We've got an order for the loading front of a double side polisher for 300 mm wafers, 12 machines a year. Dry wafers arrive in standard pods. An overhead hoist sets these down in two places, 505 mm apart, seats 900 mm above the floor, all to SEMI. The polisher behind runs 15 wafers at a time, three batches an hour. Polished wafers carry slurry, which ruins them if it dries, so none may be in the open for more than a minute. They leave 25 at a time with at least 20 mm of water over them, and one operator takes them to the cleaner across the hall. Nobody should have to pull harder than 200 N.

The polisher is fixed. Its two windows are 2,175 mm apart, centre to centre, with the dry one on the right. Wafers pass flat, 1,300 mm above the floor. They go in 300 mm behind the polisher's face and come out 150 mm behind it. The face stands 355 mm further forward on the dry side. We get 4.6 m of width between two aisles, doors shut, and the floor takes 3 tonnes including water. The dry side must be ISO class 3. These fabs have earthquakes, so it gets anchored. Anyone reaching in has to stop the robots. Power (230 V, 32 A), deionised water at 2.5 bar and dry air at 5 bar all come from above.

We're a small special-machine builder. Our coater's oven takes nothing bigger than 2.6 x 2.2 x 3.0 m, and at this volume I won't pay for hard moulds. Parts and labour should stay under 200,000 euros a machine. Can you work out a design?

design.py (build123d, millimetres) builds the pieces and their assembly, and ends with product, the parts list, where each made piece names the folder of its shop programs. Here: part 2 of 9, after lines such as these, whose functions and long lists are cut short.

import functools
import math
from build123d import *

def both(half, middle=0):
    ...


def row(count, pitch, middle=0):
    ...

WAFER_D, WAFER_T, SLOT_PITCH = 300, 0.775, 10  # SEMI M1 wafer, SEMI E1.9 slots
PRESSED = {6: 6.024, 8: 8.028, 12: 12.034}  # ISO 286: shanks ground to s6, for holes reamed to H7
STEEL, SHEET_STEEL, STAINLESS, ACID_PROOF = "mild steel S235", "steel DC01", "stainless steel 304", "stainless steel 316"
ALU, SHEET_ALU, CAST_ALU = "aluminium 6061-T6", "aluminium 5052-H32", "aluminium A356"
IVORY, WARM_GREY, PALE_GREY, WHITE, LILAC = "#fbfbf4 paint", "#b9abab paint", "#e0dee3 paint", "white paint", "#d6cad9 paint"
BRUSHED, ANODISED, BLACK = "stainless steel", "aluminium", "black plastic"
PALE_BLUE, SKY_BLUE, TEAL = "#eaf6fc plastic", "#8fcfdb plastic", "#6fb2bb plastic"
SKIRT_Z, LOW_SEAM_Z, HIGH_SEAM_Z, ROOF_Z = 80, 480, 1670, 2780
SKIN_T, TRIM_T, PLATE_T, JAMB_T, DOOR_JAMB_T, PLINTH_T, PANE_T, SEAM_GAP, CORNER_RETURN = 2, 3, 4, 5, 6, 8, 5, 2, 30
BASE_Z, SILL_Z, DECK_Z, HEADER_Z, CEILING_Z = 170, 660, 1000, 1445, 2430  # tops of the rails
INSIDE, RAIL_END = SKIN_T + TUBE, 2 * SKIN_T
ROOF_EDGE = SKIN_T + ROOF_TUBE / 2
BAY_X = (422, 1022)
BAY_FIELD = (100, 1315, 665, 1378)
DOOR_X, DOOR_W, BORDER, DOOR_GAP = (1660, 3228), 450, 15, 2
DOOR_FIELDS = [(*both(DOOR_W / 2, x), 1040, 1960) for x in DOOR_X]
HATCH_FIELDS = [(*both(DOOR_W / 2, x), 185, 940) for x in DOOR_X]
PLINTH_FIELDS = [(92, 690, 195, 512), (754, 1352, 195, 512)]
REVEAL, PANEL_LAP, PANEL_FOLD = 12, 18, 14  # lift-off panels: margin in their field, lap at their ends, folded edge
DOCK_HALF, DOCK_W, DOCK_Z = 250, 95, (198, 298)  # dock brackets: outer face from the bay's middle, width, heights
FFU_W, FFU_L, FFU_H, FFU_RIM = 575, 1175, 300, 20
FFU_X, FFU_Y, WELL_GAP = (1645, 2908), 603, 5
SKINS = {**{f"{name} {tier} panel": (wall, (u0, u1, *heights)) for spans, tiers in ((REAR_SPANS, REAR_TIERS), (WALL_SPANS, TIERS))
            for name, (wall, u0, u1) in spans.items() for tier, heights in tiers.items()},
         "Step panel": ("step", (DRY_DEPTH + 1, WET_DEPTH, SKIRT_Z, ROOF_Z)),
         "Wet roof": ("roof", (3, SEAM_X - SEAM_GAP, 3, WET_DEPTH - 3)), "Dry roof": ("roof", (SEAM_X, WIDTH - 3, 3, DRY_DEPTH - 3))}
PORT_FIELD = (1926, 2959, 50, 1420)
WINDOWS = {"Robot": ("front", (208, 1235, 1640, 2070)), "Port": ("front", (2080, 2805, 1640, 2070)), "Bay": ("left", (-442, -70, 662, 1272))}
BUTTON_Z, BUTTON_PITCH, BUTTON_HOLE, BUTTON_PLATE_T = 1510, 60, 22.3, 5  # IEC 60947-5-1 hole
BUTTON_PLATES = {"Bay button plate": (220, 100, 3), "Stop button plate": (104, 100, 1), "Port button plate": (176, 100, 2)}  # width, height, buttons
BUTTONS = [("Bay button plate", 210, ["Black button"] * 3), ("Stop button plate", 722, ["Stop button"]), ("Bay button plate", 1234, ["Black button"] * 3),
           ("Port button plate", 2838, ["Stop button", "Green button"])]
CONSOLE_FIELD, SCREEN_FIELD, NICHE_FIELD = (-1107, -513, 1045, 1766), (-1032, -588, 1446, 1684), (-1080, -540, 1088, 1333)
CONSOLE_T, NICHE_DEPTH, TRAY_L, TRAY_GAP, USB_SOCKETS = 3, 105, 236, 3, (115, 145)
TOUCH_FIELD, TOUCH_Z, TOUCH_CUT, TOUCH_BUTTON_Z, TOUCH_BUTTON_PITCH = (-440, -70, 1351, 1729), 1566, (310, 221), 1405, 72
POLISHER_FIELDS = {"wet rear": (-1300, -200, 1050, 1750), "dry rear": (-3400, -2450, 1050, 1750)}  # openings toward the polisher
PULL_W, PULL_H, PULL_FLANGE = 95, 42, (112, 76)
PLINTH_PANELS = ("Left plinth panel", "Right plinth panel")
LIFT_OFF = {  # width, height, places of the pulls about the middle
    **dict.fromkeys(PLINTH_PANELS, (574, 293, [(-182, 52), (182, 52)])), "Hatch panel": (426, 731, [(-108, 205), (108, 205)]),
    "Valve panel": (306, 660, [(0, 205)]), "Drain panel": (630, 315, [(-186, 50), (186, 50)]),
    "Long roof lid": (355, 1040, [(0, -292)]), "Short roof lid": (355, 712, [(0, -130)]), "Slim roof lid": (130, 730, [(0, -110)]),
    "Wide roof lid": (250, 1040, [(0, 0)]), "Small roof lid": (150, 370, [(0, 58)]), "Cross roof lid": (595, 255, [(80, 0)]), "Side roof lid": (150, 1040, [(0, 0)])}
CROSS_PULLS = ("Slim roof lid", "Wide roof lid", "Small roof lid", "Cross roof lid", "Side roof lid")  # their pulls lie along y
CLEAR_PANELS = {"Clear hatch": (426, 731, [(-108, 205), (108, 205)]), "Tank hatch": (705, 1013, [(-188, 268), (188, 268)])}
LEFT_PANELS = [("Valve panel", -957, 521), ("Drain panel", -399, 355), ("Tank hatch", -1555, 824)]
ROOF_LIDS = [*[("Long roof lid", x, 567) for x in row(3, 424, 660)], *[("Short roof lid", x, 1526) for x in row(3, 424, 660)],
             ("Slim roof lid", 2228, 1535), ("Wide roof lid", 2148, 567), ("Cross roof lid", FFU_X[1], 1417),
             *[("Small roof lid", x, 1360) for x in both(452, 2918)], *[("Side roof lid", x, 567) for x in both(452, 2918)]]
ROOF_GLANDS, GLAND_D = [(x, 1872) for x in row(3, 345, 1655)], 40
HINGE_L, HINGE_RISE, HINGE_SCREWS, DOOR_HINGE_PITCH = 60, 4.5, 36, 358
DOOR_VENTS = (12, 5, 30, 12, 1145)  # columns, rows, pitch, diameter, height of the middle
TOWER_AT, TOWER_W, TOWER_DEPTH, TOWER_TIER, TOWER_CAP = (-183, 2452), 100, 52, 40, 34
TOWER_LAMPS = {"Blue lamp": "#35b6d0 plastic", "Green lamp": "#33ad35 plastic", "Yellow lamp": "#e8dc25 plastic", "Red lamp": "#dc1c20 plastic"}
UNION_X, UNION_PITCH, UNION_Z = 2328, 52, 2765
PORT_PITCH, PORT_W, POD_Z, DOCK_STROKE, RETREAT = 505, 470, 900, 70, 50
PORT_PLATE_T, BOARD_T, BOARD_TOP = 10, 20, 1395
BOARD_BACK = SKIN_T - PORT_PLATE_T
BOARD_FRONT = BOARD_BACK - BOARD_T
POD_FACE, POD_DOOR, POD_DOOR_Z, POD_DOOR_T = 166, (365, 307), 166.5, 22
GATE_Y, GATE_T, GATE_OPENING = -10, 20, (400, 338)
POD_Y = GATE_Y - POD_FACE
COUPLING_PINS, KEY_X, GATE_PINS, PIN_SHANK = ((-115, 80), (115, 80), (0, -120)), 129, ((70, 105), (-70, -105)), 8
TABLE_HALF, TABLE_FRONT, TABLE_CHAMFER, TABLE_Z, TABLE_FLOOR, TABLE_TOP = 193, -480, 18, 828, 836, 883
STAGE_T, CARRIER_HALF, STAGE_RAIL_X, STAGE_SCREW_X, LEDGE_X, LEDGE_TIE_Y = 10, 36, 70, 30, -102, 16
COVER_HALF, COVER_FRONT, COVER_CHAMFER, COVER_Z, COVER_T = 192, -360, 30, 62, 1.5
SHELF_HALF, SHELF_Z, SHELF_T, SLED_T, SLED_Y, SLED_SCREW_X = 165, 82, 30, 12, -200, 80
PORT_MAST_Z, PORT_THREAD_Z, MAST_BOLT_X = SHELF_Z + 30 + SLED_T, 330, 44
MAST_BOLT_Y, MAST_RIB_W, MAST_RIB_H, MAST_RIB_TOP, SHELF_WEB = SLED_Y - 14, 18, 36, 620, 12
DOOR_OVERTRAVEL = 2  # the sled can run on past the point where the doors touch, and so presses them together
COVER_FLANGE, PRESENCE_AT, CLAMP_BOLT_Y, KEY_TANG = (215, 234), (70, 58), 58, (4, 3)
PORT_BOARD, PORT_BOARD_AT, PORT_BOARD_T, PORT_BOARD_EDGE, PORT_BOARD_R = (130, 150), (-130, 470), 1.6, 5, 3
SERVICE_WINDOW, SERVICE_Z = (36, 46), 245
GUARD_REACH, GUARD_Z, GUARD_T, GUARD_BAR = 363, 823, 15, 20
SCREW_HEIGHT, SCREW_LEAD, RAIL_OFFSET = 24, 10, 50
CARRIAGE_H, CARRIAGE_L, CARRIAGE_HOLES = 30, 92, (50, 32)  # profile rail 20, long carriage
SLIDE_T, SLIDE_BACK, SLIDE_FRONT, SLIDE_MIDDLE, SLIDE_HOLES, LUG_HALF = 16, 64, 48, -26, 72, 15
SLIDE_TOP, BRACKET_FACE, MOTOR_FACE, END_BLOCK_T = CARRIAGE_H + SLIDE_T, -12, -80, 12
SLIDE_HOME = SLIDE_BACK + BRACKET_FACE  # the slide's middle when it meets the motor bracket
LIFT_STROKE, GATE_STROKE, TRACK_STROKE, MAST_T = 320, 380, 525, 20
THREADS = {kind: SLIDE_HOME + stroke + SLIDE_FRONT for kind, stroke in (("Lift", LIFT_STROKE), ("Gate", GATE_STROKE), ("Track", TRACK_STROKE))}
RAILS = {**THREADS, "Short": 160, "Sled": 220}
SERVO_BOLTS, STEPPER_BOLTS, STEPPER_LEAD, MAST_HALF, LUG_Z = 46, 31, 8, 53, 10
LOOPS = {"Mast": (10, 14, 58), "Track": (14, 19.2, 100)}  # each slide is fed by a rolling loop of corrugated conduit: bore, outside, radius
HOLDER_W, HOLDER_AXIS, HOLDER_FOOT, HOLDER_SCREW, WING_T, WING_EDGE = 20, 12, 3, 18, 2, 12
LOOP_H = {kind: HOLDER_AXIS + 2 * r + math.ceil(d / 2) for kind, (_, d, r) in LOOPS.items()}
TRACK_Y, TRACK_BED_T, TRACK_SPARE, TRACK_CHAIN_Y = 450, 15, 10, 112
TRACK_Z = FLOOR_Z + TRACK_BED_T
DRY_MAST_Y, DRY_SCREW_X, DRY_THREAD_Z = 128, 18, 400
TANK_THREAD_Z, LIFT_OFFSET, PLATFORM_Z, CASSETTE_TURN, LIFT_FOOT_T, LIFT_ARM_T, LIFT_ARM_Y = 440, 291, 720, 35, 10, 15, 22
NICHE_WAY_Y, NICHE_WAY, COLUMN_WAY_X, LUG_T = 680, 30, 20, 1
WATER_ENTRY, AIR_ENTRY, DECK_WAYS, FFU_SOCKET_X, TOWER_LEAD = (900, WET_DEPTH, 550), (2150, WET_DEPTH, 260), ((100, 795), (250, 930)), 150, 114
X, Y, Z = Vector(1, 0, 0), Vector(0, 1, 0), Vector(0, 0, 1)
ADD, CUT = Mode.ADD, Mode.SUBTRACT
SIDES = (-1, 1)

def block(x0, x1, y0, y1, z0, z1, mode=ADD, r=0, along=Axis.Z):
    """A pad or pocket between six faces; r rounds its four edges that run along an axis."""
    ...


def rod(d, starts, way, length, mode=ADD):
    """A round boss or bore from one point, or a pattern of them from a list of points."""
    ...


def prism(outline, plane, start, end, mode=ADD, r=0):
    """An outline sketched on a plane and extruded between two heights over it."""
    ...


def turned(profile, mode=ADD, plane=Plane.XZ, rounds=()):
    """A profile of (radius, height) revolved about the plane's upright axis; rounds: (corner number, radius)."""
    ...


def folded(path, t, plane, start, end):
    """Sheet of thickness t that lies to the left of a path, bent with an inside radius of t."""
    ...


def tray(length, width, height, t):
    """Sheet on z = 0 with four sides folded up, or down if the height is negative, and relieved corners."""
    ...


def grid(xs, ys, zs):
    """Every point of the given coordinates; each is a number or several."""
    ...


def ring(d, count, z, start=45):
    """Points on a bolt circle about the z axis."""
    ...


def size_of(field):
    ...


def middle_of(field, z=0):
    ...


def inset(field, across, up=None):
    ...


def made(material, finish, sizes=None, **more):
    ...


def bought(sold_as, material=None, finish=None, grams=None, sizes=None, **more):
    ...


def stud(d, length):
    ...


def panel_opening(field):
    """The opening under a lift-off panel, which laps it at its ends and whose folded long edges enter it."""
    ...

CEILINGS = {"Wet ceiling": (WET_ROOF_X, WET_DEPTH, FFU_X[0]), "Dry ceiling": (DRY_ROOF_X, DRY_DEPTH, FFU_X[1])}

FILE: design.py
@made(SHEET_STEEL, IVORY, CEILINGS)
def make_ceiling(name):
    """Sheet under the attic, about the middle of its fan filter unit, whose gasket it seats."""
    stubs, depth, x = CEILINGS[name]
    with BuildPart() as p:
        block(stubs[0] - x, stubs[-1] - x, 8 - FFU_Y, depth - 8 - FFU_Y, 0, SKIN_T)
        block(*both(FFU_W / 2 - FFU_RIM), *both(FFU_L / 2 - FFU_RIM), 0, SKIN_T, CUT, r=3)
        for u, v, _ in grid(stubs, (ROOF_EDGE, depth - ROOF_EDGE), 0):
            block(*both(26, u - x), *both(26, v - FFU_Y), 0, SKIN_T, CUT)
    return p.part


@made(SHEET_STEEL, IVORY)
def make_fan_well():
    """Half of the wall round a fan filter unit."""
    half, back, front = FFU_W / 2 + WELL_GAP, FFU_L / 2 + WELL_GAP, RAIL_END - FFU_Y
    with BuildPart() as p:
        folded([(-half, front), (-half, back), (0, back)], SKIN_T, Plane.XY, *both((ROOF_Z - CEILING_Z) / 2 - SKIN_T))
        rod(30, (-FFU_SOCKET_X, back - SKIN_T, 0), Y, 2 * SKIN_T, CUT)  # the unit's plug
    return p.part


# ---------------------------------------------------------------- skin, doors and controls
def field_at(size, u=0, v=0):
    return *both(size[0] / 2, u), *both(size[1] / 2, v)


def about(field, origin):
    """A field as seen from the middle of another."""
    u, v, _ = middle_of(origin)
    return field[0] - u, field[1] - u, field[2] - v, field[3] - v


OPENINGS = {
    "front": [*DOOR_FIELDS, *HATCH_FIELDS, *PLINTH_FIELDS, inset(PORT_FIELD, -1), *[inset(field_at(BUTTON_PLATES[plate], x, BUTTON_Z), 20) for plate, x, _ in BUTTONS]],
    "left": [inset(CONSOLE_FIELD, 16), inset(TOUCH_FIELD, 16), *[panel_opening(field_at(LIFT_OFF[name], u, v)) if name in LIFT_OFF else
                                                                inset(field_at(CLEAR_PANELS[name], u, v), PANEL_LAP) for name, u, v in LEFT_PANELS]],
    "roof": [*[panel_opening(field_at(LIFT_OFF[name], u, v)) for name, u, v in ROOF_LIDS], *[(*both(FFU_W / 2 + WELL_GAP, x), -10, FFU_Y + FFU_L / 2 + WELL_GAP) for x in FFU_X]],
    "right": [], "step": [], **{wall: [field] for wall, field in POLISHER_FIELDS.items()}}
for _wall, _field in WINDOWS.values():
    OPENINGS[_wall].append(inset(_field, BORDER))


@made(SHEET_STEEL, lambda name: WARM_GREY if "front" in name else IVORY, SKINS)
def make_skin(name):
    wall, field = SKINS[name]
    u0, u1, v0, v1 = about(field, field)
    with BuildPart() as p:
        if wall == "front":  # its outer end is folded round the corner post
            path = [(u0, -CORNER_RETURN), (u0, 0), (u1, 0)] if field[0] == 0 else [(u0, 0), (u1, 0), (u1, -CORNER_RETURN)]
            folded(path[::-1], SKIN_T, Plane.XZ, v0, v1)
            block(*about(BAY_FIELD, field), -SKIN_T, 0, CUT, r=25)
        else:
            block(u0, u1, v0, v1, -SKIN_T, 0)
        for opening in OPENINGS[wall]:
            block(*about(opening, field), -SKIN_T, 0, CUT)
        if wall == "roof":
            rod(GLAND_D, [Vector(*at) - middle_of(field) for at in ROOF_GLANDS], -Z, SKIN_T, CUT)
    return p.part


def pull_place(name, u, v, out):
    return Pos(u, v, out) * Rot(0, 0, 90 * (name in CROSS_PULLS))


@made(SHEET_STEEL, lambda name: WARM_GREY if name in (*PLINTH_PANELS, "Hatch panel") else IVORY, LIFT_OFF)
def make_lift_off_panel(name):
    w, h, pulls = LIFT_OFF[name]
    plane, across, along = (Plane.YZ, h / 2, w / 2) if w > h else (Plane.XZ, w / 2, h / 2)
    fold = along - PANEL_LAP - 3 if name not in PLINTH_PANELS else DOCK_HALF - DOCK_W - 40
    with BuildPart() as p:
        for start, end in ((-along, -fold - SKIN_T), (fold + SKIN_T, along)):
            prism([(-across, 0), (across, 0), (across, SKIN_T), (-across, SKIN_T)], plane, start, end)
        prism([(5 - across, 0), (across - 5, 0), (across - 5, SKIN_T), (5 - across, SKIN_T)], plane, -along, along)  # between the bend reliefs
        folded([(across, -PANEL_FOLD), (across, SKIN_T), (-across, SKIN_T), (-across, -PANEL_FOLD)], SKIN_T, plane, -fold, fold)
        with Locations(*[pull_place(name, u, v, 0) for u, v in pulls]):
            Box(PULL_W - 10, PULL_H - 10, 4 * SKIN_T, mode=CUT)
        if name in PLINTH_PANELS:  # notches for the dock brackets
            k = PLINTH_PANELS.index(name)
            for x in both(DOCK_HALF - DOCK_W / 2, BAY_X[k]):
                block(*about((*both(DOCK_W / 2 + 1, x), 0, DOCK_Z[1] + 1), PLINTH_FIELDS[k]), 0, SKIN_T, CUT)
    return p.part


@made("PVC", lambda name: "clear" if name == "Clear hatch" else PALE_BLUE, CLEAR_PANELS)
def make_plastic_hatch(name):
    w, h, pulls = CLEAR_PANELS[name]
    with BuildPart() as p:
        with BuildSketch():
            RectangleRounded(w, h, 3)
            with Locations(*pulls):
                RectangleRounded(PULL_W - 10, PULL_H - 10, 3, mode=CUT)
        extrude(amount=PANE_T)
    return p.part


PULLS = {"Flush pull": (SKIN_T, "black"), "White flush pull": (SKIN_T, "white"), "Deep flush pull": (PANE_T, "black")}


@bought(lambda name: f"snap-in flush pull 95 x 42 for a panel of {PULLS[name][0]} mm, {PULLS[name][1]}", "ABS", lambda name: f"{PULLS[name][1]} plastic", 22, PULLS)
def make_flush_pull(name):
    t, half = PULLS[name][0], PULL_H / 2 - 5.2
    with BuildPart() as p:
        block(*field_at((PULL_W, PULL_H)), 0, 3, r=5)
        if name == "Deep flush pull":  # a wide flange spreads the pull on the pane
            block(*field_at(PULL_FLANGE), 0, 1.5, r=6)
        block(*both(PULL_W / 2 - 5.2), -half, half, -16, 0, r=3)
        for side in SIDES:
            prism([(side * half, -t), (side * (half + 0.8), -t), (side * half, -t - 5)], Plane.YZ, -12, 12)
        block(*both(PULL_W / 2 - 7), *both(half - 1.5), -14.5, 3, CUT, r=2)
        block(*both(PULL_W / 2 - 7), half - 10, half, 0, 3)  # finger lip
    return p.part


@made(SHEET_ALU, lambda name: IVORY if name.startswith("Bay") else WARM_GREY, [f"{name} window frame" for name in WINDOWS])
def make_window_frame(name):
    field = field_at(size_of(WINDOWS[name.split()[0]][1]))
    with BuildPart() as p:
        block(*field, 0, JAMB_T, r=3)
        block(*inset(field, BORDER), 0, JAMB_T, CUT, r=3)
    return p.part


@made("PVC", "clear", [f"{name} window pane" for name in WINDOWS])
def make_window_pane(name):
    with BuildPart() as p:
        block(*field_at(size_of(WINDOWS[name.split()[0]][1])), 0, PANE_T, r=3)
    return p.part


DOOR_MIDDLE_Z = middle_of(DOOR_FIELDS[0])[1]
DOOR_LEAF = inset(about(DOOR_FIELDS[0], DOOR_FIELDS[0]), BORDER + DOOR_GAP)


@made("PVC", "clear")
def make_door():
    columns, rows, pitch, d, height = DOOR_VENTS
    with BuildPart() as p:
        with BuildSketch():
            RectangleRounded(*size_of(DOOR_LEAF), 3)
            with Locations((-pitch / 2, height - DOOR_MIDDLE_Z)), GridLocations(pitch, pitch, columns, rows):
                Circle(d / 2, mode=CUT)
        extrude(amount=-PANE_T)
    return p.part


STOP_HINGE = "cast stainless stop hinge 60 x 45 with one tapped leaf, stop at 90 degrees"


@bought(STOP_HINGE, STAINLESS, "blackened steel", 35)
def make_hinge_frame_leaf():
    with BuildPart() as p:
        block(4.7, 15, *both(HINGE_L / 2), 0, 2)
        rod(4, (0, -HINGE_L / 2, HINGE_RISE), Y, HINGE_L)
        for side in SIDES:
            rod(8, (0, side * HINGE_L / 2, HINGE_RISE), -side * Y, 14.8)
            block(0, 5, side * 15.2, side * HINGE_L / 2, 0, 2)
            block(-2.5, 2.5, side * 22.5, side * HINGE_L / 2, 7, 13)
    return p.part


@bought(STOP_HINGE, STAINLESS, "blackened steel", 35)
def make_hinge_door_leaf():
    with BuildPart() as p:
        block(-30, -4.7, *both(HINGE_L / 2), 0, 2)
        block(-30, -18, -15, 15, 0, 5, r=3)
        block(-5, 0, -15, 15, 0, 2)
        rod(8, (0, -15, HINGE_RISE), Y, 30)
        rod(4.1, (0, -15, HINGE_RISE), Y, 30, CUT)
    return p.part


@bought("door handle on a plate, 115 x 70", "PA6", BLACK, 90)
def make_door_handle():
    with BuildPart() as p:
        block(-35, 35, -57, 57, 0, 3, r=6)
        block(0, 16, -50, 50, 0, 32, r=6, along=Axis.X)
        block(0, 16, -34, 34, 3, 22, CUT, r=4, along=Axis.X)
        block(-28, -6, -44, 44, 0, 3, CUT, r=4)
    return p.part


@bought("safety door switch with holding magnet, 2 OSSD, 24 V 5 W", "PBT-GF30", "grey plastic", 260)
def make_door_switch():
    with BuildPart() as p:
        prism([(2, 0), (2, -11), (-38, -11), (-38, -32), (36, -32), (36, 0)], Plane.YZ, -40, 40)
    return p.part


@bought("coded armature for a safety door switch, 80 x 36", "zinc steel", PALE_GREY, 120)
def make_door_armature():
    with BuildPart() as p:
        block(-40, 40, -38, -2, -12, 0, r=2)
    return p.part


@made(ALU, WARM_GREY, BUTTON_PLATES)
def make_button_plate(name):
    field = field_at(BUTTON_PLATES[name])
    with BuildPart() as p:
        block(*field, 0, BUTTON_PLATE_T, r=3)
        block(*inset(field, REVEAL), CONSOLE_T, BUTTON_PLATE_T, CUT, r=4)
        rod(BUTTON_HOLE, grid(row(BUTTON_PLATES[name][2], BUTTON_PITCH), 0, 0), Z, CONSOLE_T, CUT)
    return p.part


BUTTON_HEADS = {"Black button": ("industrial push button 22 mm, momentary, flush, black", BLACK), "Green button": ("industrial push button 22 mm, momentary, flush, lit 24 V, green", "#1f7a35 plastic"),
                "Stop button": ("emergency stop button 22 mm, 40 mm head, twist release", "#c0181e plastic")}


@bought(lambda name: BUTTON_HEADS[name][0], "PA6", lambda name: BUTTON_HEADS[name][1], 20, BUTTON_HEADS, threads=[{"male": True, "d": 22, "pitch": 1.5, "from": [0, 0, 0], "to": [0, 0, -16]}])
def make_button_head(name):
    top = [(10, 11), (10, 20), (20, 22), (20, 33), (12, 39), (0, 39)] if name == "Stop button" else [(11.5, 11), (11.25, 10), (0, 10)]
    with BuildPart() as p:
        turned([(0, -16), (11, -16), (11, 0), (14.75, 0), (14.75, 11), *top])
    return p.part


@bought("ring nut M22 with two contact blocks, 24 V 3 A", "PA6", BLACK, 33, threads=[{"male": False, "d": 22, "pitch": 1.5, "from": [0, 0, 0], "to": [0, 0, -16]}])
def make_contact_block():
    with BuildPart() as p:
        rod(29, (0, 0, 0), -Z, 18)
        block(-15, 15, -20, 20, -49, -18)
        rod(22, (0, 0, 0), -Z, 16, CUT)
    return p.part


@made(SHEET_STEEL, IVORY)
def make_console_plate():
    with BuildPart() as p:
        block(*about(CONSOLE_FIELD, CONSOLE_FIELD), 0, CONSOLE_T, r=3)
        for field in (SCREEN_FIELD, NICHE_FIELD, (-722, -590, 1424, 1432)):  # the slot is for the monitor's keys
            block(*about(field, CONSOLE_FIELD), 0, CONSOLE_T, CUT)
    return p.part


@made(SHEET_STEEL, IVORY)
def make_keyboard_niche():
    with BuildPart() as p:
        tray(*size_of(inset(NICHE_FIELD, -SKIN_T)), NICHE_DEPTH, SKIN_T)
        rod(24, (-NICHE_WAY_Y - middle_of(NICHE_FIELD)[0], 0, NICHE_WAY), Y, size_of(NICHE_FIELD)[1], CUT)  # the USB leads
    return p.part


@bought("open-frame panel PC 20 inch, 24 V 35 W", "ABS", "#f4f6f8 plastic", 3200)
def make_monitor():
    field = about(SCREEN_FIELD, SCREEN_FIELD)
    with BuildPart() as p:
        block(*inset(field, -36, -26), -2, 0)
        block(*inset(field, -14), -45, -2)
        block(*field, -8, 0, CUT)
        for u in USB_SOCKETS:  # USB-A
            block(*both(6.25, u), field[2] - 14, field[2] - 1.5, *both(2.55, -30), CUT)
    return p.part


TRAY_HALF = size_of(NICHE_FIELD)[0] / 2 - TRAY_GAP


@made(SHEET_STEEL, IVORY)
def make_keyboard_tray():
    """Its front lip is the keeper of the magnetic catch."""
    with BuildPart() as p:
        folded(mirrored([(-TRAY_HALF, 17), (-TRAY_HALF, -SKIN_T)]), SKIN_T, Plane.YZ, 2 * SKIN_T - TRAY_L, 0)
        folded([(-TRAY_L, 17), (-TRAY_L, -SKIN_T), (0, -SKIN_T)], SKIN_T, Plane.XZ, *both(TRAY_HALF - 2 * SKIN_T))
    return p.part


@bought("compact keyboard 360 x 150, USB", "ABS", BLACK, 480)
def make_keyboard():
    with BuildPart() as p:
        block(-75, 75, -180, 180, 0, 14, r=5)
        with BuildSketch(Plane.XY.offset(14)):
            with GridLocations(24, 23, 5, 15):
                Rectangle(20, 19)
        extrude(amount=5)
    return p.part


@bought("trackball 110 x 70, USB", "ABS", "white plastic", 130)
def make_trackball():
    with BuildPart() as p:
        block(-55, 55, -35, 35, 0, 28, r=25)
        fillet(p.edges().group_by(Axis.Z)[-1], 14)
        with Locations((10, 0, 22)):
            Sphere(16)
    return p.part


@bought("magnetic catch 46 x 15, 40 N, two M3 inserts", "PA6", BLACK, 18)
def make_tray_catch():
    with BuildPart() as p:
        block(-23, 23, -4, 0, -38, -11)
        block(-14, 14, -15, -4, -30, -9.5)
    return p.part


@made(SHEET_STEEL, IVORY)
def make_touch_plate():
    v = middle_of(TOUCH_FIELD)[1]
    with BuildPart() as p:
        block(*about(TOUCH_FIELD, TOUCH_FIELD), 0, CONSOLE_T, r=3)
        block(*field_at(TOUCH_CUT, 0, TOUCH_Z - v), 0, CONSOLE_T, CUT)
        rod(BUTTON_HOLE, grid(row(4, TOUCH_BUTTON_PITCH), TOUCH_BUTTON_Z - v, 0), Z, CONSOLE_T, CUT)
    return p.part


TOUCH_PANEL = "operator touch screen 12 inch, 330 x 245, 24 V 12 W"


@bought(TOUCH_PANEL, "PC-ABS", "dark grey plastic", 1530)
def make_touch_panel():
    with BuildPart() as p:
        block(*field_at((330, 245)), 0, 6, r=4)
        block(*inset(field_at(TOUCH_CUT), 1), -60, 0)
        block(*field_at((272, 186)), 4, 6, CUT)
    return p.part


@bought(TOUCH_PANEL, "glass", "#f4f6f8 plastic", 170)
def make_touch_glass():
    with BuildPart() as p:
        block(*field_at((269, 183)), 4, 5.5)
    return p.part


SIGNAL_TOWER = "wall-mounted signal tower, 4 colours, LED 24 V 5 W"


def tower_slice(v0, v1):
    with BuildSketch(Plane.XZ.offset(-v0)) as section:
        Rectangle(TOWER_W, TOWER_DEPTH, align=(Align.CENTER, Align.MIN))
        fillet(section.vertices().group_by(Axis.Y)[-1], 22)
    extrude(section.sketch, v1 - v0, dir=Y)


@bought(SIGNAL_TOWER, "ABS", "white plastic", 260)
def make_tower_body():
    top = TOWER_CAP + len(TOWER_LAMPS) * TOWER_TIER
    with BuildPart() as p:
        tower_slice(0, TOWER_CAP)
        tower_slice(top, top + TOWER_CAP)
        block(-20, 20, TOWER_CAP, top, 0, 15)
    return p.part


@bought(SIGNAL_TOWER, "PC", TOWER_LAMPS.get, 40, TOWER_LAMPS)
def make_tower_lamp(name):
    with BuildPart() as p:
        tower_slice(0, TOWER_TIER)
        block(-20, 20, 0, TOWER_TIER, 0, 15, CUT)
    return p.part


FAN_FILTER = "fan filter unit 1175 x 575 with EC motor and domed inlet, U15, 980 m3/h, 230 V 170 W"


@bought(FAN_FILTER, "galvanised steel sheet", "#808283 paint", 24940)
def make_fan_filter_box():
    with BuildPart() as p:
        block(*field_at((FFU_W, FFU_L)), 0, FFU_H)
        turned([(0, FFU_H), (203, FFU_H), (203, FFU_H + 12), (168, FFU_H + 46), (0, FFU_H + 46)])
        block(*inset(field_at((FFU_W, FFU_L)), FFU_RIM), 0, 4, CUT)
        block(*inset(field_at((FFU_W, FFU_L)), 3), 70, FFU_H - 3, CUT)
        for inner, outer in ((36, 58), (64, 106), (112, 133)):  # inlet guard
            turned([(inner, FFU_H - 3), (outer, FFU_H - 3), (outer, FFU_H + 46), (inner, FFU_H + 46)], CUT)
        block(-140, 140, -4, 4, FFU_H + 36, FFU_H + 42)
        block(-4, 4, -140, 140, FFU_H + 36, FFU_H + 42)
        block(*both(40, FFU_SOCKET_X), FFU_L / 2 - 45, FFU_L / 2, 130, 220)  # speed control
        rod(60, (0, 0, 195), Z, FFU_H - 190)  # motor
        rod(72, [(0, 0, 195), (0, 0, 260.2)], Z, 4.8)
    return p.part


@bought(FAN_FILTER, "aluminium", "#5c5e60 paint", 4060)
def make_fan_wheel():
    with BuildPart() as p:
        turned([(30.1, 200), (177.5, 200), (177.5, 203), (50, 203), (50, 260), (30.1, 260)])
        with BuildSketch(Plane.XY.offset(203)):
            with PolarLocations(138, 7):
                Rectangle(90, 2, rotation=50)
        extrude(amount=75)
    return p.part


@bought("membrane grommet 40", "rubber EPDM", "black rubber", 9)
def make_roof_grommet():
    r = GLAND_D / 2
    with BuildPart() as p:
        turned([(0, 1), (r - 3, 1), (r - 3, -6), (r, -6), (r + 0.7, -SKIN_T), (r, -SKIN_T), (r, 0), (r + 6, 0), (r + 4, 4), (r - 3, 4), (r - 4, 2), (0, 2)])
    return p.part


@made(STAINLESS, BRUSHED)
def make_union_bracket():
    with BuildPart() as p:
        folded([(42, 0), (0, 0), (0, -70)], TRIM_T, Plane.YZ, -48, 48)
        rod(21.5, grid(both(UNION_PITCH / 2), 23, 0), -Z, TRIM_T, CUT)
    return p.part


@bought("bulkhead union G1/2 for tube 12, PVDF", "PVDF", BLACK, 60, threads=[{"male": True, "d": 21, "pitch": 1.814, "from": [0, 0, 0], "to": [0, 0, -25]}])
def make_supply_union():
    with BuildPart() as p:
        turned([(4, -25), (10.5, -25), (10.5, 0), (17, 0), (17, 14), (12, 14), (12, 28), (17, 28), (17, 62), (13, 66), (4, 66)])
    return p.part


@bought("lock nut G1/2, PVDF", "PVDF", BLACK, 6, threads=[{"male": False, "d": 21, "pitch": 1.814, "from": [0, 0, 0], "to": [0, 0, -8]}])
def make_union_nut():
    with BuildPart() as p:
        with BuildSketch():
            RegularPolygon(13.5, 6, major_radius=False)
            Circle(10.5, mode=CUT)
        extrude(amount=-8)
    return p.part


# ---------------------------------------------------------------- load ports and pods
def mirrored(half):
    return half + [(-x, y) for x, y in half[::-1]]


GATE_Z = POD_Z + POD_DOOR_Z
ARM_Z = PORT_THREAD_Z + SLIDE_HOME + GATE_STROKE
ARM_Y = SLED_Y + MAST_T / 2 + SLIDE_TOP + WING_T
PORT_LAMPS_Z, PORT_KEYS_Y, HOIST_LINK_Z = 1295, TABLE_FRONT + 48, BOARD_TOP - 5
PORT_WAY_D, PORT_WAY_X, PORT_WAY_Z, TABLE_WAY, PORT_LAMPS_LEAD = 30, 130, 335, (-160, -75), -120
PORT_BOARD_SEAT = Plane((PORT_BOARD_AT[0], BOARD_FRONT, PORT_BOARD_AT[1]), X, -Y)


def table_outline(less=0):
    half, front = TABLE_HALF - less, TABLE_FRONT + less
    return mirrored([(half - TABLE_CHAMFER, front), (half, front + TABLE_CHAMFER), (half, BOARD_FRONT - 2 * less)])


@made(ALU, "#cfcbdc paint")
def make_port_plate():
    with BuildPart() as p:
        block(*both(size_of(PORT_FIELD)[0] / 2), BOARD_BACK, SKIN_T, *PORT_FIELD[2:])
        for x in both(PORT_PITCH / 2):
            block(*both(205, x), BOARD_BACK, SKIN_T, 300, 1260, CUT, r=10, along=Axis.Y)
        rod(14, (0, BOARD_BACK, HOIST_LINK_Z), Y, PORT_PLATE_T, CUT)  # the hoist link's lead
    return p.part


@made(ALU, PALE_GREY)
def make_port_backboard():
    with BuildPart() as p:
        block(*both(PORT_W / 2), BOARD_FRONT, BOARD_BACK, PORT_FIELD[2], BOARD_TOP)
        block(*both(GATE_OPENING[0] / 2), BOARD_FRONT, BOARD_BACK, *both(GATE_OPENING[1] / 2, GATE_Z), CUT, r=6, along=Axis.Y)
        block(-18, 18, BOARD_FRONT, BOARD_BACK, ARM_Z - GATE_STROKE - 30, ARM_Z + 56, CUT, r=6, along=Axis.Y)  # slot for the door arm
        (u, v), land = [size / 2 + 1 for size in PORT_BOARD], 2 * PORT_BOARD_EDGE
        with BuildSketch(PORT_BOARD_SEAT):  # room under the circuit board, which rests on the four corners
            RectangleRounded(2 * (u + 8), 2 * (v - land), 6)
            RectangleRounded(2 * (u - land), 2 * (v + 8), 6)
        extrude(amount=-4, mode=CUT)
        rod(PORT_WAY_D, grid(both(PORT_WAY_X), BOARD_FRONT, PORT_WAY_Z), Y, BOARD_T, CUT)  # cables
        rod(11, (PORT_LAMPS_LEAD, BOARD_FRONT, PORT_LAMPS_Z), Y, BOARD_T, CUT)  # the lamps' lead
        block(*both(7, PORT_LAMPS_LEAD), BOARD_BACK - 12, BOARD_BACK, PORT_LAMPS_Z - 54, PORT_LAMPS_Z + 8, CUT, r=6, along=Axis.Y)
    return p.part


@made("rubber EPDM", "black rubber")
def make_port_seal():
    """A soft edge round the opening. It is not squeezed: clean air flows out between it and the pod."""
    half, top = GATE_OPENING[0] / 2, GATE_OPENING[1] / 2
    with BuildPart() as p:
        block(*both(half + 12), -top - 8, top + 20, 0, 3, r=8)
        block(-half, half, -top, top, 0, 3, CUT, r=6)
    return p.part


@bought("status lamp strip 284 x 34, 8 LEDs, 24 V 2 W, self-adhesive", "PC", "white plastic", 60)
def make_port_lamps():
    with BuildPart() as p:
        block(-142, 142, -17, 17, 0, 5, r=3)
    return p.part


@bought("membrane key pad 300 x 70, load and unload keys, 24 V, self-adhesive", "PC", "light grey plastic", 50)
def make_port_keys():
    with BuildPart() as p:
        block(-150, 150, -35, 35, 0, 2, r=5)
        for x in row(3, 100):
            block(x - 32, x + 32, -18, 18, 2, 5, r=4)
    return p.part


@made(ALU, PALE_GREY)
def make_port_hanger():
    with BuildPart() as p:
        prism([(0, 0), (0, 22), (-32, 22), (-32, -14), (-BOARD_T, -14), (-BOARD_T, 0)], Plane.YZ, -28, 28)
    return p.part


@made(ALU, PALE_GREY)
def make_port_table():
    with BuildPart() as p:
        prism(table_outline(), Plane.XY, TABLE_Z, TABLE_TOP)
        prism(table_outline(9), Plane.XY, TABLE_FLOOR, TABLE_TOP, CUT, r=10)
        rod(PORT_WAY_D, (*TABLE_WAY, TABLE_Z), Z, TABLE_FLOOR - TABLE_Z, CUT)  # cables and hoses
        for x, y, _ in grid(both(STAGE_RAIL_X), both((DOCK_STROKE + CARRIAGE_L) / 2 + 6, POD_Y - DOCK_STROKE / 2), 0):  # end stops
            block(x - 15, x + 15, y - 6, y + 6, TABLE_FLOOR, TABLE_FLOOR + 27)
    return p.part


@made(SHEET_ALU, WHITE)
def make_table_cover():
    with BuildPart() as p:
        prism(table_outline(), Plane.XY, 0, SKIN_T)
        block(-96, 96, POD_Y - DOCK_STROKE - CARRIER_HALF - 4, POD_Y + 84, 0, SKIN_T, CUT, r=3)
        block(-9, 9, *both(4, PORT_KEYS_Y), 0, SKIN_T, CUT, r=2)  # the key pad's lead
    return p.part


@made(ALU, ANODISED)
def make_stage_carrier():
    top = POD_Z - STAGE_T - TABLE_FLOOR
    with BuildPart() as p:
        block(*both(STAGE_RAIL_X + 22), *both(CARRIER_HALF), CARRIAGE_H, top)
        block(LEDGE_X, 0, *both(CARRIER_HALF), CARRIAGE_H, CARRIAGE_H + 10)  # the cable loop is tied to this ledge
        rod(5, (LEDGE_X + 5, LEDGE_TIE_Y, CARRIAGE_H), Z, 10, CUT)
        block(*both(14, STAGE_SCREW_X), -CARRIER_HALF, 20 - CARRIER_HALF, LUG_Z, CARRIAGE_H)
        rod(10.2, (STAGE_SCREW_X, -CARRIER_HALF, SCREW_HEIGHT), Y, 2 * CARRIER_HALF, CUT)
    return p.part


KEYS = {"Latch key": (GATE_T, 13, 14), "Clamp bolt": (STAGE_T, 20, 22)}  # thickness of what it passes, length of the head, bore that it runs in
KEY_HEADS = {"Latch key": (7, 11), "Clamp bolt": (4, 7)}  # heights of the head's faces; the bolt's is so low that the pins centre a pod before it enters
KEY_COLLAR = 3


def key_seat(name, places):
    """The bore that a key runs in, with a recess in which its actuator shuts in its collar."""
    wall, _, bore = KEYS[name]
    rod(bore, places, Z, wall, CUT)
    rod(bore + 4, places, Z, KEY_COLLAR, CUT)


@made(ALU, ANODISED)
def make_stage_plate():
    with BuildPart() as p:
        prism(mirrored([(120, -175), (175, -110), (175, 125)]), Plane.XY, -STAGE_T, 0, r=8)
        rod(8, [(x, y, 0) for x, y in COUPLING_PINS], -Z, STAGE_T, CUT)
        key_seat("Clamp bolt", [(0, CLAMP_BOLT_Y, -STAGE_T)])
        rod(14, grid(both(PRESENCE_AT[0]), PRESENCE_AT[1], -SENSOR_NUT[0]), -Z, STAGE_T, CUT)  # seats of the sensors' lock nuts
    return p.part


SENSOR_L, SENSOR_NUT = 24, (LUG_Z - 3.5, LUG_Z - 1)  # its length, and the faces of its lock nut from the sensing face


@bought("photoelectric proximity sensor M6 x 24 with lock nut and lead, range 4, NPN, 24 V 15 mA", STAINLESS, BRUSHED, 5, threads=stud(6, SENSOR_L))
def make_proximity_sensor():
    with BuildPart() as p:
        rod(6, (0, 0, 0), -Z, SENSOR_L)
        with BuildSketch(Plane.XY.offset(-SENSOR_NUT[1])):
            RegularPolygon(4, 6, major_radius=False)
        extrude(amount=SENSOR_NUT[1] - SENSOR_NUT[0])
    return p.part


@made("FR4", "green plastic")
def make_port_board():
    """Controller of one port: two stepper drivers, sensor and key inputs, lamp outputs, RS-485 to the PLC and a service line."""
    with BuildPart() as p:
        block(*field_at(PORT_BOARD), 0, PORT_BOARD_T, r=PORT_BOARD_R)
    return p.part


@bought("snap-in service socket RJ45 with flap, for a window of 36 x 46", "PC-ABS", "#e0dee3 plastic", 22)
def make_service_socket():
    half = SERVICE_WINDOW[1] / 2 - 0.2
    with BuildPart() as p:
        block(*inset(field_at(SERVICE_WINDOW), -2), 0, 2, r=4)
        block(*inset(field_at(SERVICE_WINDOW), 0.2), -28, 0, r=3)
        for side in SIDES:
            prism([(side * half, -COVER_T), (side * (half + 0.8), -COVER_T), (side * half, -7)], Plane.YZ, -8, 8)
        block(*inset(field_at(SERVICE_WINDOW), 1.7), -28, -1, CUT, r=2)
        block(-8, 8, -8, 8, -24, -1)
    return p.part


@made("stainless steel 303", BRUSHED)
def make_coupling_pin():
    with BuildPart() as p:  # SEMI E57: 12 across, 13 high, bearing at 45 degrees
        turned([(0, -PIN_SHANK - 1), (3.5, -PIN_SHANK - 1), (PRESSED[8] / 2, -PIN_SHANK), (PRESSED[8] / 2, 0), (6, 0), (6, 7.5), (5, 9.5), (3, 11.5), (1, 13), (0, 13)])
    return p.part


@made("stainless steel 303", BRUSHED)
def make_gate_pin():
    with BuildPart() as p:  # SEMI E62: 9 across, 11 proud
        turned([(0, -PIN_SHANK - 1), (2.5, -PIN_SHANK - 1), (PRESSED[6] / 2, -PIN_SHANK), (PRESSED[6] / 2, 0), (4.5, 0), (4.5, 11), (0, 11)], rounds=[(5, 3)])
    return p.part


@made("stainless steel 303", BRUSHED, KEYS)
def make_key(name):
    wall, head, bore = KEYS[name]
    r, (neck, top) = bore / 2 - 0.04, (wall + z for z in KEY_HEADS[name])
    with BuildPart() as p:  # SEMI E62: stem 5, head 13 x 4
        turned([(0, 0.05), (bore / 2 + 1.5, 0.05), (bore / 2 + 1.5, KEY_COLLAR - 0.05), (r, KEY_COLLAR - 0.05), (r, wall), (2.5, wall), (2.5, neck),
                (head / 2, neck), (head / 2, top), (0, top)])
        for side in SIDES:
            block(side * 2, side * head, -head, head, neck, top, CUT)
        block(*both(KEY_TANG[0] / 2), -bore, bore, 0, KEY_TANG[1], CUT)  # driven by the actuator's tang
    return p.part


KEY_DRIVE, KEY_DRIVE_D = "air rotary actuator 15 with double vane and an NPN end switch, 90 degrees, 0.7 N m at 5 bar", 34


@bought(KEY_DRIVE, "aluminium", ANODISED, 65)
def make_key_actuator_case():
    with BuildPart() as p:
        block(-19, 19, -19, 19, -4, 0, r=4)
        rod(KEY_DRIVE_D, (0, 0, 0), -Z, 24)
        rod(6.1, (0, 0, 0), -Z, 20.05, CUT)
    return p.part


@bought(KEY_DRIVE, STAINLESS, BRUSHED, 3)
def make_key_actuator_shaft():
    with BuildPart() as p:
        rod(6, (0, 0, -20), Z, 20 + KEY_TANG[1] - 0.2)
        for side in SIDES:
            block(side * (KEY_TANG[0] / 2 - 0.02), side * 4, -4, 4, 0.05, KEY_TANG[1], CUT)
    return p.part


@made(ALU, ANODISED)
def make_port_shelf():
    with BuildPart() as p:
        block(*both(SHELF_HALF), -325, BOARD_FRONT, -SHELF_T, 0)
        for y in both((RETREAT + DOOR_OVERTRAVEL + CARRIAGE_L) / 2 + 6, SLED_Y + (RETREAT - DOOR_OVERTRAVEL) / 2):  # end stops
            block(-40, -12, y - 6, y + 6, 0, 12)
        block(MAST_BOLT_X - 16, SLED_SCREW_X + 16, SLED_Y - 44, SLED_Y + 4, -SHELF_T, -SHELF_WEB, CUT, r=11)  # the home sensor and its lead
        rod(16, grid(both(MAST_BOLT_X), MAST_BOLT_Y, 0), -Z, SHELF_T, CUT)  # the mast's screws pass here
    return p.part


@made(ALU, ANODISED)
def make_door_sled():
    with BuildPart() as p:
        block(-55, SLED_SCREW_X + 14, *both(CARRIER_HALF), CARRIAGE_H, CARRIAGE_H + SLED_T)
        block(-55, 55, -MAST_T / 2 - MAST_RIB_H, 0, CARRIAGE_H, CARRIAGE_H + SLED_T)
        fillet(p.edges().filter_by(Axis.Z).sort_by_distance((55, -CARRIER_HALF, CARRIAGE_H))[0], 8.5)
        block(*both(14, SLED_SCREW_X), -CARRIER_HALF, 20 - CARRIER_HALF, LUG_Z, CARRIAGE_H)
        rod(10.2, (SLED_SCREW_X, -CARRIER_HALF, SCREW_HEIGHT), Y, 20, CUT)
    return p.part

@made(ALU, ANODISED)
def make_door_arm():
    back, top = GATE_Y + GATE_T - ARM_Y, GATE_Z - 60 - ARM_Z
    with BuildPart() as p:
        prism([(0, -46), (12, -46), (12, -22), (back + 22, -22), (back + 22, top), (back, top), (back, 22), (12, 22), (12, 46), (0, 46)], Plane.YZ, -15, 15, r=5.5)
    return p.part


@made(ALU, ANODISED)
def make_port_door():
    """Its face lies on z = 0 and looks at the pod."""
    with BuildPart() as p:
        block(*inset(field_at(GATE_OPENING), DOOR_GAP), -GATE_T, -1, r=6)
        block(*field_at(POD_DOOR), -1, 0, r=6)
        for x0, x1 in ((-100, -22), (22, 100)):  # lightening pockets
            block(x0, x1, -90, 90, -GATE_T, -5, CUT, r=10)
        key_seat("Latch key", grid(both(KEY_X), 0, -GATE_T))
        rod(6, [(x, y, 0) for x, y in GATE_PINS], -Z, GATE_T, CUT)
    return p.part


@bought("reflective laser wafer mapping sensor 70 x 20, 24 V 1.5 W", "aluminium", BLACK, 110)
def make_mapping_sensor():
    with BuildPart() as p:
        block(-35, 35, -30, 16, -20, 0, r=3)
    return p.part


COVER_PATH = mirrored([(COVER_FLANGE[1], BOARD_FRONT - COVER_T), (COVER_FLANGE[0], BOARD_FRONT - COVER_T), (COVER_FLANGE[0], -105), (COVER_HALF, -140),
                       (COVER_HALF, COVER_FRONT + COVER_CHAMFER), (COVER_HALF - COVER_CHAMFER, COVER_FRONT)])[::-1]


@made(SHEET_ALU, PALE_GREY)
def make_port_cover():
    with BuildPart() as p:
        folded(COVER_PATH, COVER_T, Plane.XY, 0, TABLE_Z - COVER_Z - 1)
        block(*both(SERVICE_WINDOW[0] / 2), COVER_FRONT, COVER_FRONT + COVER_T, *both(SERVICE_WINDOW[1] / 2, SERVICE_Z - COVER_Z), CUT, r=3, along=Axis.Y)
    return p.part


GUARD_H = PORT_FIELD[3] - GUARD_Z


@made(ALU, WHITE)
def make_guard_frame():
    near, far, top = -GUARD_BAR, GUARD_BAR - GUARD_REACH, GUARD_H - GUARD_BAR
    with BuildPart() as p:
        block(*both(GUARD_T / 2), -GUARD_REACH, 0, 0, GUARD_H)
        for window in ([(near, GUARD_BAR), (near, top - 22), (far + 12, GUARD_BAR)], [(far, top), (far, GUARD_BAR + 22), (near - 12, top)]):
            prism(window, Plane.YZ, -GUARD_T, GUARD_T, CUT, r=4)
    return p.part


@made("PVC", "clear")
def make_guard_pane():
    with BuildPart() as p:
        block(*both(TRIM_T / 2), 3 - GUARD_REACH, -3, 3, GUARD_H - 3, r=3, along=Axis.X)
    return p.part


@bought("optical link to the overhead hoist, SEMI E84, 24 V 2 W", "PBT-GF30", BLACK, 45)
def make_hoist_link():
    with BuildPart() as p:
        block(-11, 11, -34, 0, -28, 28, r=8, along=Axis.Y)
    return p.part


PODS = {"White": "front opening pod for 25 wafers of 300 mm, white with amber window", "Smoked": "front opening pod for 25 wafers of 300 mm, smoked"}


def pod_part(part, finishes, grams):
    return bought(lambda name: PODS[name.split()[0]], "PC", lambda name: finishes[name.split()[0]], grams, [f"{pod} pod {part}" for pod in finishes], prop=True)


POD_TAG_AT = (-90, -167, 150)


def pod_outline(less=0, back=140):
    return mirrored([(112 - less / 2, less - 167), (168 - less, -75), (168 - less, back)])


@pod_part("base", {"White": BLACK, "Smoked": BLACK}, 700)
def make_pod_base(name):
    with BuildPart() as p:
        prism(pod_outline(), Plane.XY, 2, 18)
        for x, y in COUPLING_PINS:  # SEMI E57 grooves
            reach = math.hypot(x, y)
            prism([(-14.5, 0), (14.5, 0), (0, 14.5)], Plane((0, 0, 0), (-y, x, 0), (x, y, 0)), 0.78 * reach, reach + 14, CUT)
        block(*field_at((14, 30), 0, CLAMP_BOLT_Y), 2, 4, CUT)  # retaining pocket
        rod(34, (0, CLAMP_BOLT_Y, 3.9), Z, 6, CUT)
    return p.part


@pod_part("shell", {"White": "white plastic", "Smoked": "#55555a clear"}, 1900)
def make_pod_shell(name):
    with BuildPart() as p:
        prism(pod_outline(), Plane.XY, 18, 312)
        block(-195, 195, 140, POD_FACE, *both(164, POD_DOOR_Z), r=8, along=Axis.Y)
        prism(pod_outline(3, 150), Plane.XY, 21, 309, CUT)
        block(*both(POD_DOOR[0] / 2 + 0.1), POD_FACE - POD_DOOR_T, POD_FACE, *both(POD_DOOR[1] / 2 + 0.1, POD_DOOR_Z), CUT)
        teeth = [(x, 44 + k * SLOT_PITCH + dz) for k in range(25) for x, dz in ((151.5, -2), (138, -2), (138, 0), (151.5, 0))]
        for side in SIDES:
            prism([(side * x, z) for x, z in [(166, 36), (151.5, 36), *teeth, (151.5, 294), (166, 294)]], Plane.XZ, -50, 50)
            block(side * 167, side * 210, -35, 75, 110, 215, r=20, along=Axis.X)  # handle
            block(side * 168, side * 210, -23, 63, 122, 203, CUT, r=10, along=Axis.X)
        if name.startswith("White"):
            block(-80, 80, -167, -164, 30, 305, CUT)
        else:  # holder of the identity tag
            rod(40, POD_TAG_AT, -Y, 6)
            rod(30, POD_TAG_AT, -Y, 6, CUT)
    return p.part


@pod_part("window", {"White": "#d07a3a clear"}, 160)
def make_pod_window(name):
    with BuildPart() as p:
        block(-80, 80, -167, -164, 30, 305)
    return p.part


@pod_part("top", {"White": "#3a3d3e plastic", "Smoked": "#6c6c70 plastic"}, 400)
def make_pod_top(name):
    with BuildPart() as p:
        prism(pod_outline(0 if name.startswith("White") else 55), Plane.XY, 312, 317)
        block(-50, 50, -50, 50, 317, 333, r=10)
        block(-71, 71, -71, 71, 333, 338, r=8)  # robot flange
        rod(35, (0, 0, 338), -Z, 12, CUT)
    return p.part


@pod_part("door", {"White": "white plastic", "Smoked": "#3a3a3e plastic"}, 1200)
def make_pod_door(name):
    with BuildPart() as p:
        block(*field_at(POD_DOOR), 0, POD_DOOR_T)
        for x in both(KEY_X):
            block(x - 2.65, x + 2.65, -7, 7, 0, 7, CUT)
            rod(16, (x, 0, 6.9), Z, 6, CUT)
        rod(9.1, (*GATE_PINS[0], 0), Z, 13, CUT)
        block(*field_at((13, 9.1), *GATE_PINS[1]), 0, 13, CUT, r=4.5)
    return p.part


# ---------------------------------------------------------------- guides and screw drives
GUIDE_STEEL = "stainless steel 440C"  # the cassette lifts stand beside open water, and all axes share their parts
PROFILE_RAIL = "stainless profile rail 20, cut to length, with long carriage, cleanroom grease, 21.2 kN"
BALL_SCREW = "stainless ball screw and nut 12 x 10, cut to length, ends machined"


@bought(PROFILE_RAIL, GUIDE_STEEL, "ground steel", lambda name: round(2.21 * RAILS[name.split()[0]]), [f"{name} guide rail" for name in RAILS])
def make_guide_rail(name):
    half = [(10, 0), (10, 7), (7.3, 9), (7.3, 11), (10, 13), (10, 17.5)]
    with BuildPart() as p:
        prism(half + [(-y, z) for y, z in half[::-1]], Plane.YZ, 0, RAILS[name.split()[0]])
    return p.part


@bought(PROFILE_RAIL, GUIDE_STEEL, "ground steel", 390)
def make_carriage():
    half = [(10.05, 0), (10.05, 7.03), (7.35, 9.03), (7.35, 10.97), (10.05, 12.97), (10.05, 17.55)]
    with BuildPart() as p:
        block(-32.5, 32.5, -22, 22, 4.6, CARRIAGE_H)
        block(*both(CARRIAGE_L / 2), -21.5, 21.5, 4.6, CARRIAGE_H - 1)  # end caps and wipers
        prism(half + [(-y, z) for y, z in half[::-1]], Plane.YZ, *both(CARRIAGE_L / 2), CUT)
    return p.part


@bought(BALL_SCREW, GUIDE_STEEL, "bright steel", lambda name: round(0.8 * THREADS[name.split()[0]] + 35), [f"{name} ball screw" for name in THREADS],
        threads=[{"male": True, "d": 10, "pitch": 1, "from": [-36, 0, 0], "to": [-20, 0, 0]}])
def make_ball_screw(name):
    thread = THREADS[name.split()[0]]
    with BuildPart() as p:
        rod(8, (-51, 0, 0), X, thread + 61)
        rod(10, (-36, 0, 0), X, 36)
        rod(12, (0, 0, 0), X, thread)
    return p.part


@bought(BALL_SCREW, GUIDE_STEEL, "grey steel", 137)
def make_ball_nut():
    with BuildPart() as p:
        rod(40, (0, 0, 0), X, 10)
        block(0, 10, -20, 20, -15, 15, Mode.INTERSECT)
        rod(24, (0, 0, 0), -X, 2 * LUG_HALF)
        rod(12.1, (10, 0, 0), -X, 40, CUT)
    return p.part


SCREW_SUPPORT = "support unit for a ball screw with motor bracket 40, two angular contact bearings 10 and lock nut"


@bought(SCREW_SUPPORT, "aluminium", "blackened steel", 290)
def make_support_housing():
    with BuildPart() as p:
        block(MOTOR_FACE, BRACKET_FACE, -27, 27, -SCREW_HEIGHT, SCREW_HEIGHT)
        block(BRACKET_FACE, -2, -21, 21, -21, 21, r=2, along=Axis.X)
        block(MOTOR_FACE + 9, -29, -21, 21, 6 - SCREW_HEIGHT, SCREW_HEIGHT, CUT, r=6)  # reaches the coupling
        rod(30, (MOTOR_FACE, 0, 0), X, 15, CUT)
        rod(16.1, (0, 0, 0), -X, 31, CUT)
        rod(20.1, (-7.95, 0, 0), -X, 16.1, CUT)
    return p.part


@bought(SCREW_SUPPORT, "bearing steel", "bright steel", 23, threads=[{"male": False, "d": 10, "pitch": 1, "from": [-31, 0, 0], "to": [-24, 0, 0]}])
def make_support_inner_ring():
    with BuildPart() as p:
        rod(16, (0, 0, 0), -X, 31)
        rod(20, (-8, 0, 0), -X, 16)
        rod(10, (0, 0, 0), -X, 31, CUT)
    return p.part


BEARINGS = {"Arm": ("6802-2RS", 15, 24, 5)}


@bought(lambda name: "sealed ball bearing {}, {} x {} x {}".format(*BEARINGS[name.split()[0]]), "bearing steel", "bright steel", lambda name: 3 if "inner" in name else 7,
        [f"{name} bearing {part} ring" for name in BEARINGS for part in ("inner", "outer")])
def make_bearing_ring(name):
    _, bore, outside, width = BEARINGS[name.split()[0]]
    race = bore + 0.32 * (outside - bore)
    with BuildPart() as p:
        rod(race if "inner" in name else outside, (0, 0, 0), Z, width)
        if "inner" in name:  # the row of balls in its groove
            rod(race + 3, (0, 0, width / 2 - 1), Z, 2)
        else:
            rod(race + 3.1, (0, 0, width / 2 - 1.05), Z, 2.1, CUT)
        Hole((bore if "inner" in name else race + 0.1) / 2)
    return p.part


@bought("bellows coupling 25 x 32 with a clamp at each end, bores 8 and 8, 2 N m", STAINLESS, BRUSHED, 30)
def make_coupling():
    folds = [(r, z + dz) for z in (11, 13.5, 16, 18.5) for r, dz in ((9, 0), (12, 1.25))]
    with BuildPart() as p:
        turned([(4, 0), (12.5, 0), (12.5, 11), *folds, (9, 21), (12.5, 21), (12.5, 32), (4, 32)])
    return p.part


SERVO = "AC servo motor with holding brake and one cable on a hybrid socket M17, 40 flange, IP65, 230 V 100 W, 3000 rpm, 0.32 N m"
SERVO_OUTLET, SERVO_OUTLET_R = (0, 31, -55), 11


@bought(SERVO, "aluminium and steel", "black paint", 620)
def make_servo_case():
    with BuildPart() as p:
        block(-20, 20, -20, 20, -103, 0, r=2)
        rod(9, ring(SERVO_BOLTS, 4, -5), -Z, 100, CUT)
        rod(36, (0, 0, -115), Z, 12)  # encoder
        rod(30, (0, 0, 0), Z, 2.5)
        rod(2 * SERVO_OUTLET_R, (0, 20, SERVO_OUTLET[2]), Y, 21)  # the one-cable socket, which turns
        rod(8.1, (0, 0, 2.5), -Z, 62.55, CUT)
    return p.part


@bought(SERVO, "steel C45", "steel", 46)
def make_servo_shaft():
    with BuildPart() as p:
        rod(8, (0, 0, -60), Z, 85)
    return p.part


HUB_SEAT_D = 23.99  # K7 seat of the bearing 6802
@bought("floating support unit for a ball screw, with a sealed ball bearing 608", "aluminium", ANODISED, 68)
def make_end_block():
    with BuildPart() as p:
        block(0, END_BLOCK_T, -27, 27, 0, 40)
        rod(8.02, (0, 0, SCREW_HEIGHT), X, END_BLOCK_T, CUT)  # the bearing's bore
    return p.part


def slide_blank(y0, y1):
    """A plate on the carriages with a lug for the ball nut; its ends are the stops."""
    block(-SLIDE_BACK, SLIDE_FRONT, y0, y1, CARRIAGE_H, SLIDE_TOP)
    block(-SLIDE_BACK - 10, -46, -22, 22, CARRIAGE_H, SLIDE_TOP, CUT, r=6.5)
    block(*both(LUG_HALF), -22, 22, 6, CARRIAGE_H)
    block(LUG_HALF, SLIDE_FRONT, -21, 21, 0, 40, CUT, r=6.5, along=Axis.X)  # room for the nut's flange
    rod(24, (LUG_HALF, 0, SCREW_HEIGHT), -X, 80, CUT)


@made(ALU, ANODISED)
def make_lift_slide():
    with BuildPart() as p:
        slide_blank(-RAIL_OFFSET - 25, 27)
    return p.part


@made(ALU, ANODISED)
def make_track_slide():
    with BuildPart() as p:
        slide_blank(-DRY_MAST_Y - MAST_T, RAIL_OFFSET + 25)
        block(*both(22, DRY_SCREW_X), *both(25.5, SCREW_HEIGHT - DRY_MAST_Y + 3.5), CARRIAGE_H, SLIDE_TOP, CUT, r=6.5)  # the lift motor hangs through
    return p.part


@bought(lambda name: f"holder with lid for corrugated conduit {LOOPS[name.split()[0]][0]}", "PA6", BLACK, 9, [f"{kind} conduit holder" for kind in LOOPS])
def make_conduit_holder(name):
    r = LOOPS[name.split()[0]][1] / 2
    with BuildPart() as p:
        block(*both(8), *both(r + 2), 0, HOLDER_AXIS + r + 3, r=2, along=Axis.X)
        block(-HOLDER_SCREW - 8, 8, *both(HOLDER_W / 2), 0, HOLDER_FOOT, r=4)
        rod(2 * r, (-8, 0, HOLDER_AXIS), X, 16, CUT)
    return p.part


WINGS = {"Chain wing": [(MAST_HALF + LOOP_H["Mast"] + WING_T, -SLIDE_TOP - MAST_T - 8), (MAST_HALF + LOOP_H["Mast"] + WING_T, WING_T), (-40, WING_T)],
         "Track wing": [(RAIL_OFFSET + 8, 0), (RAIL_OFFSET + 32, 0), (RAIL_OFFSET + 32, LOOP_H["Track"] - SLIDE_TOP), (TRACK_CHAIN_Y + 18, LOOP_H["Track"] - SLIDE_TOP)]}


@made(STAINLESS, BRUSHED, WINGS)
def make_wing(name):
    """Takes the moving end of the cable loop along with its slide."""
    with BuildPart() as p:
        folded(WINGS[name], WING_T, Plane.YZ, *both(CARRIAGE_L / 2))
        if name == "Chain wing":
            block(WING_EDGE, CARRIAGE_L, MAST_HALF, WINGS[name][0][0], WINGS[name][0][1], WING_T, CUT)  # the cables leave over this edge
    return p.part


MASTS = {"Port mast": (PORT_MAST_Z - PORT_THREAD_Z, THREADS["Gate"] + END_BLOCK_T), "Robot mast": (TRACK_Z + SLIDE_TOP - DRY_THREAD_Z, THREADS["Lift"] + END_BLOCK_T),
         "Tank mast": (MOTOR_FACE, TANK_THREAD_Z)}
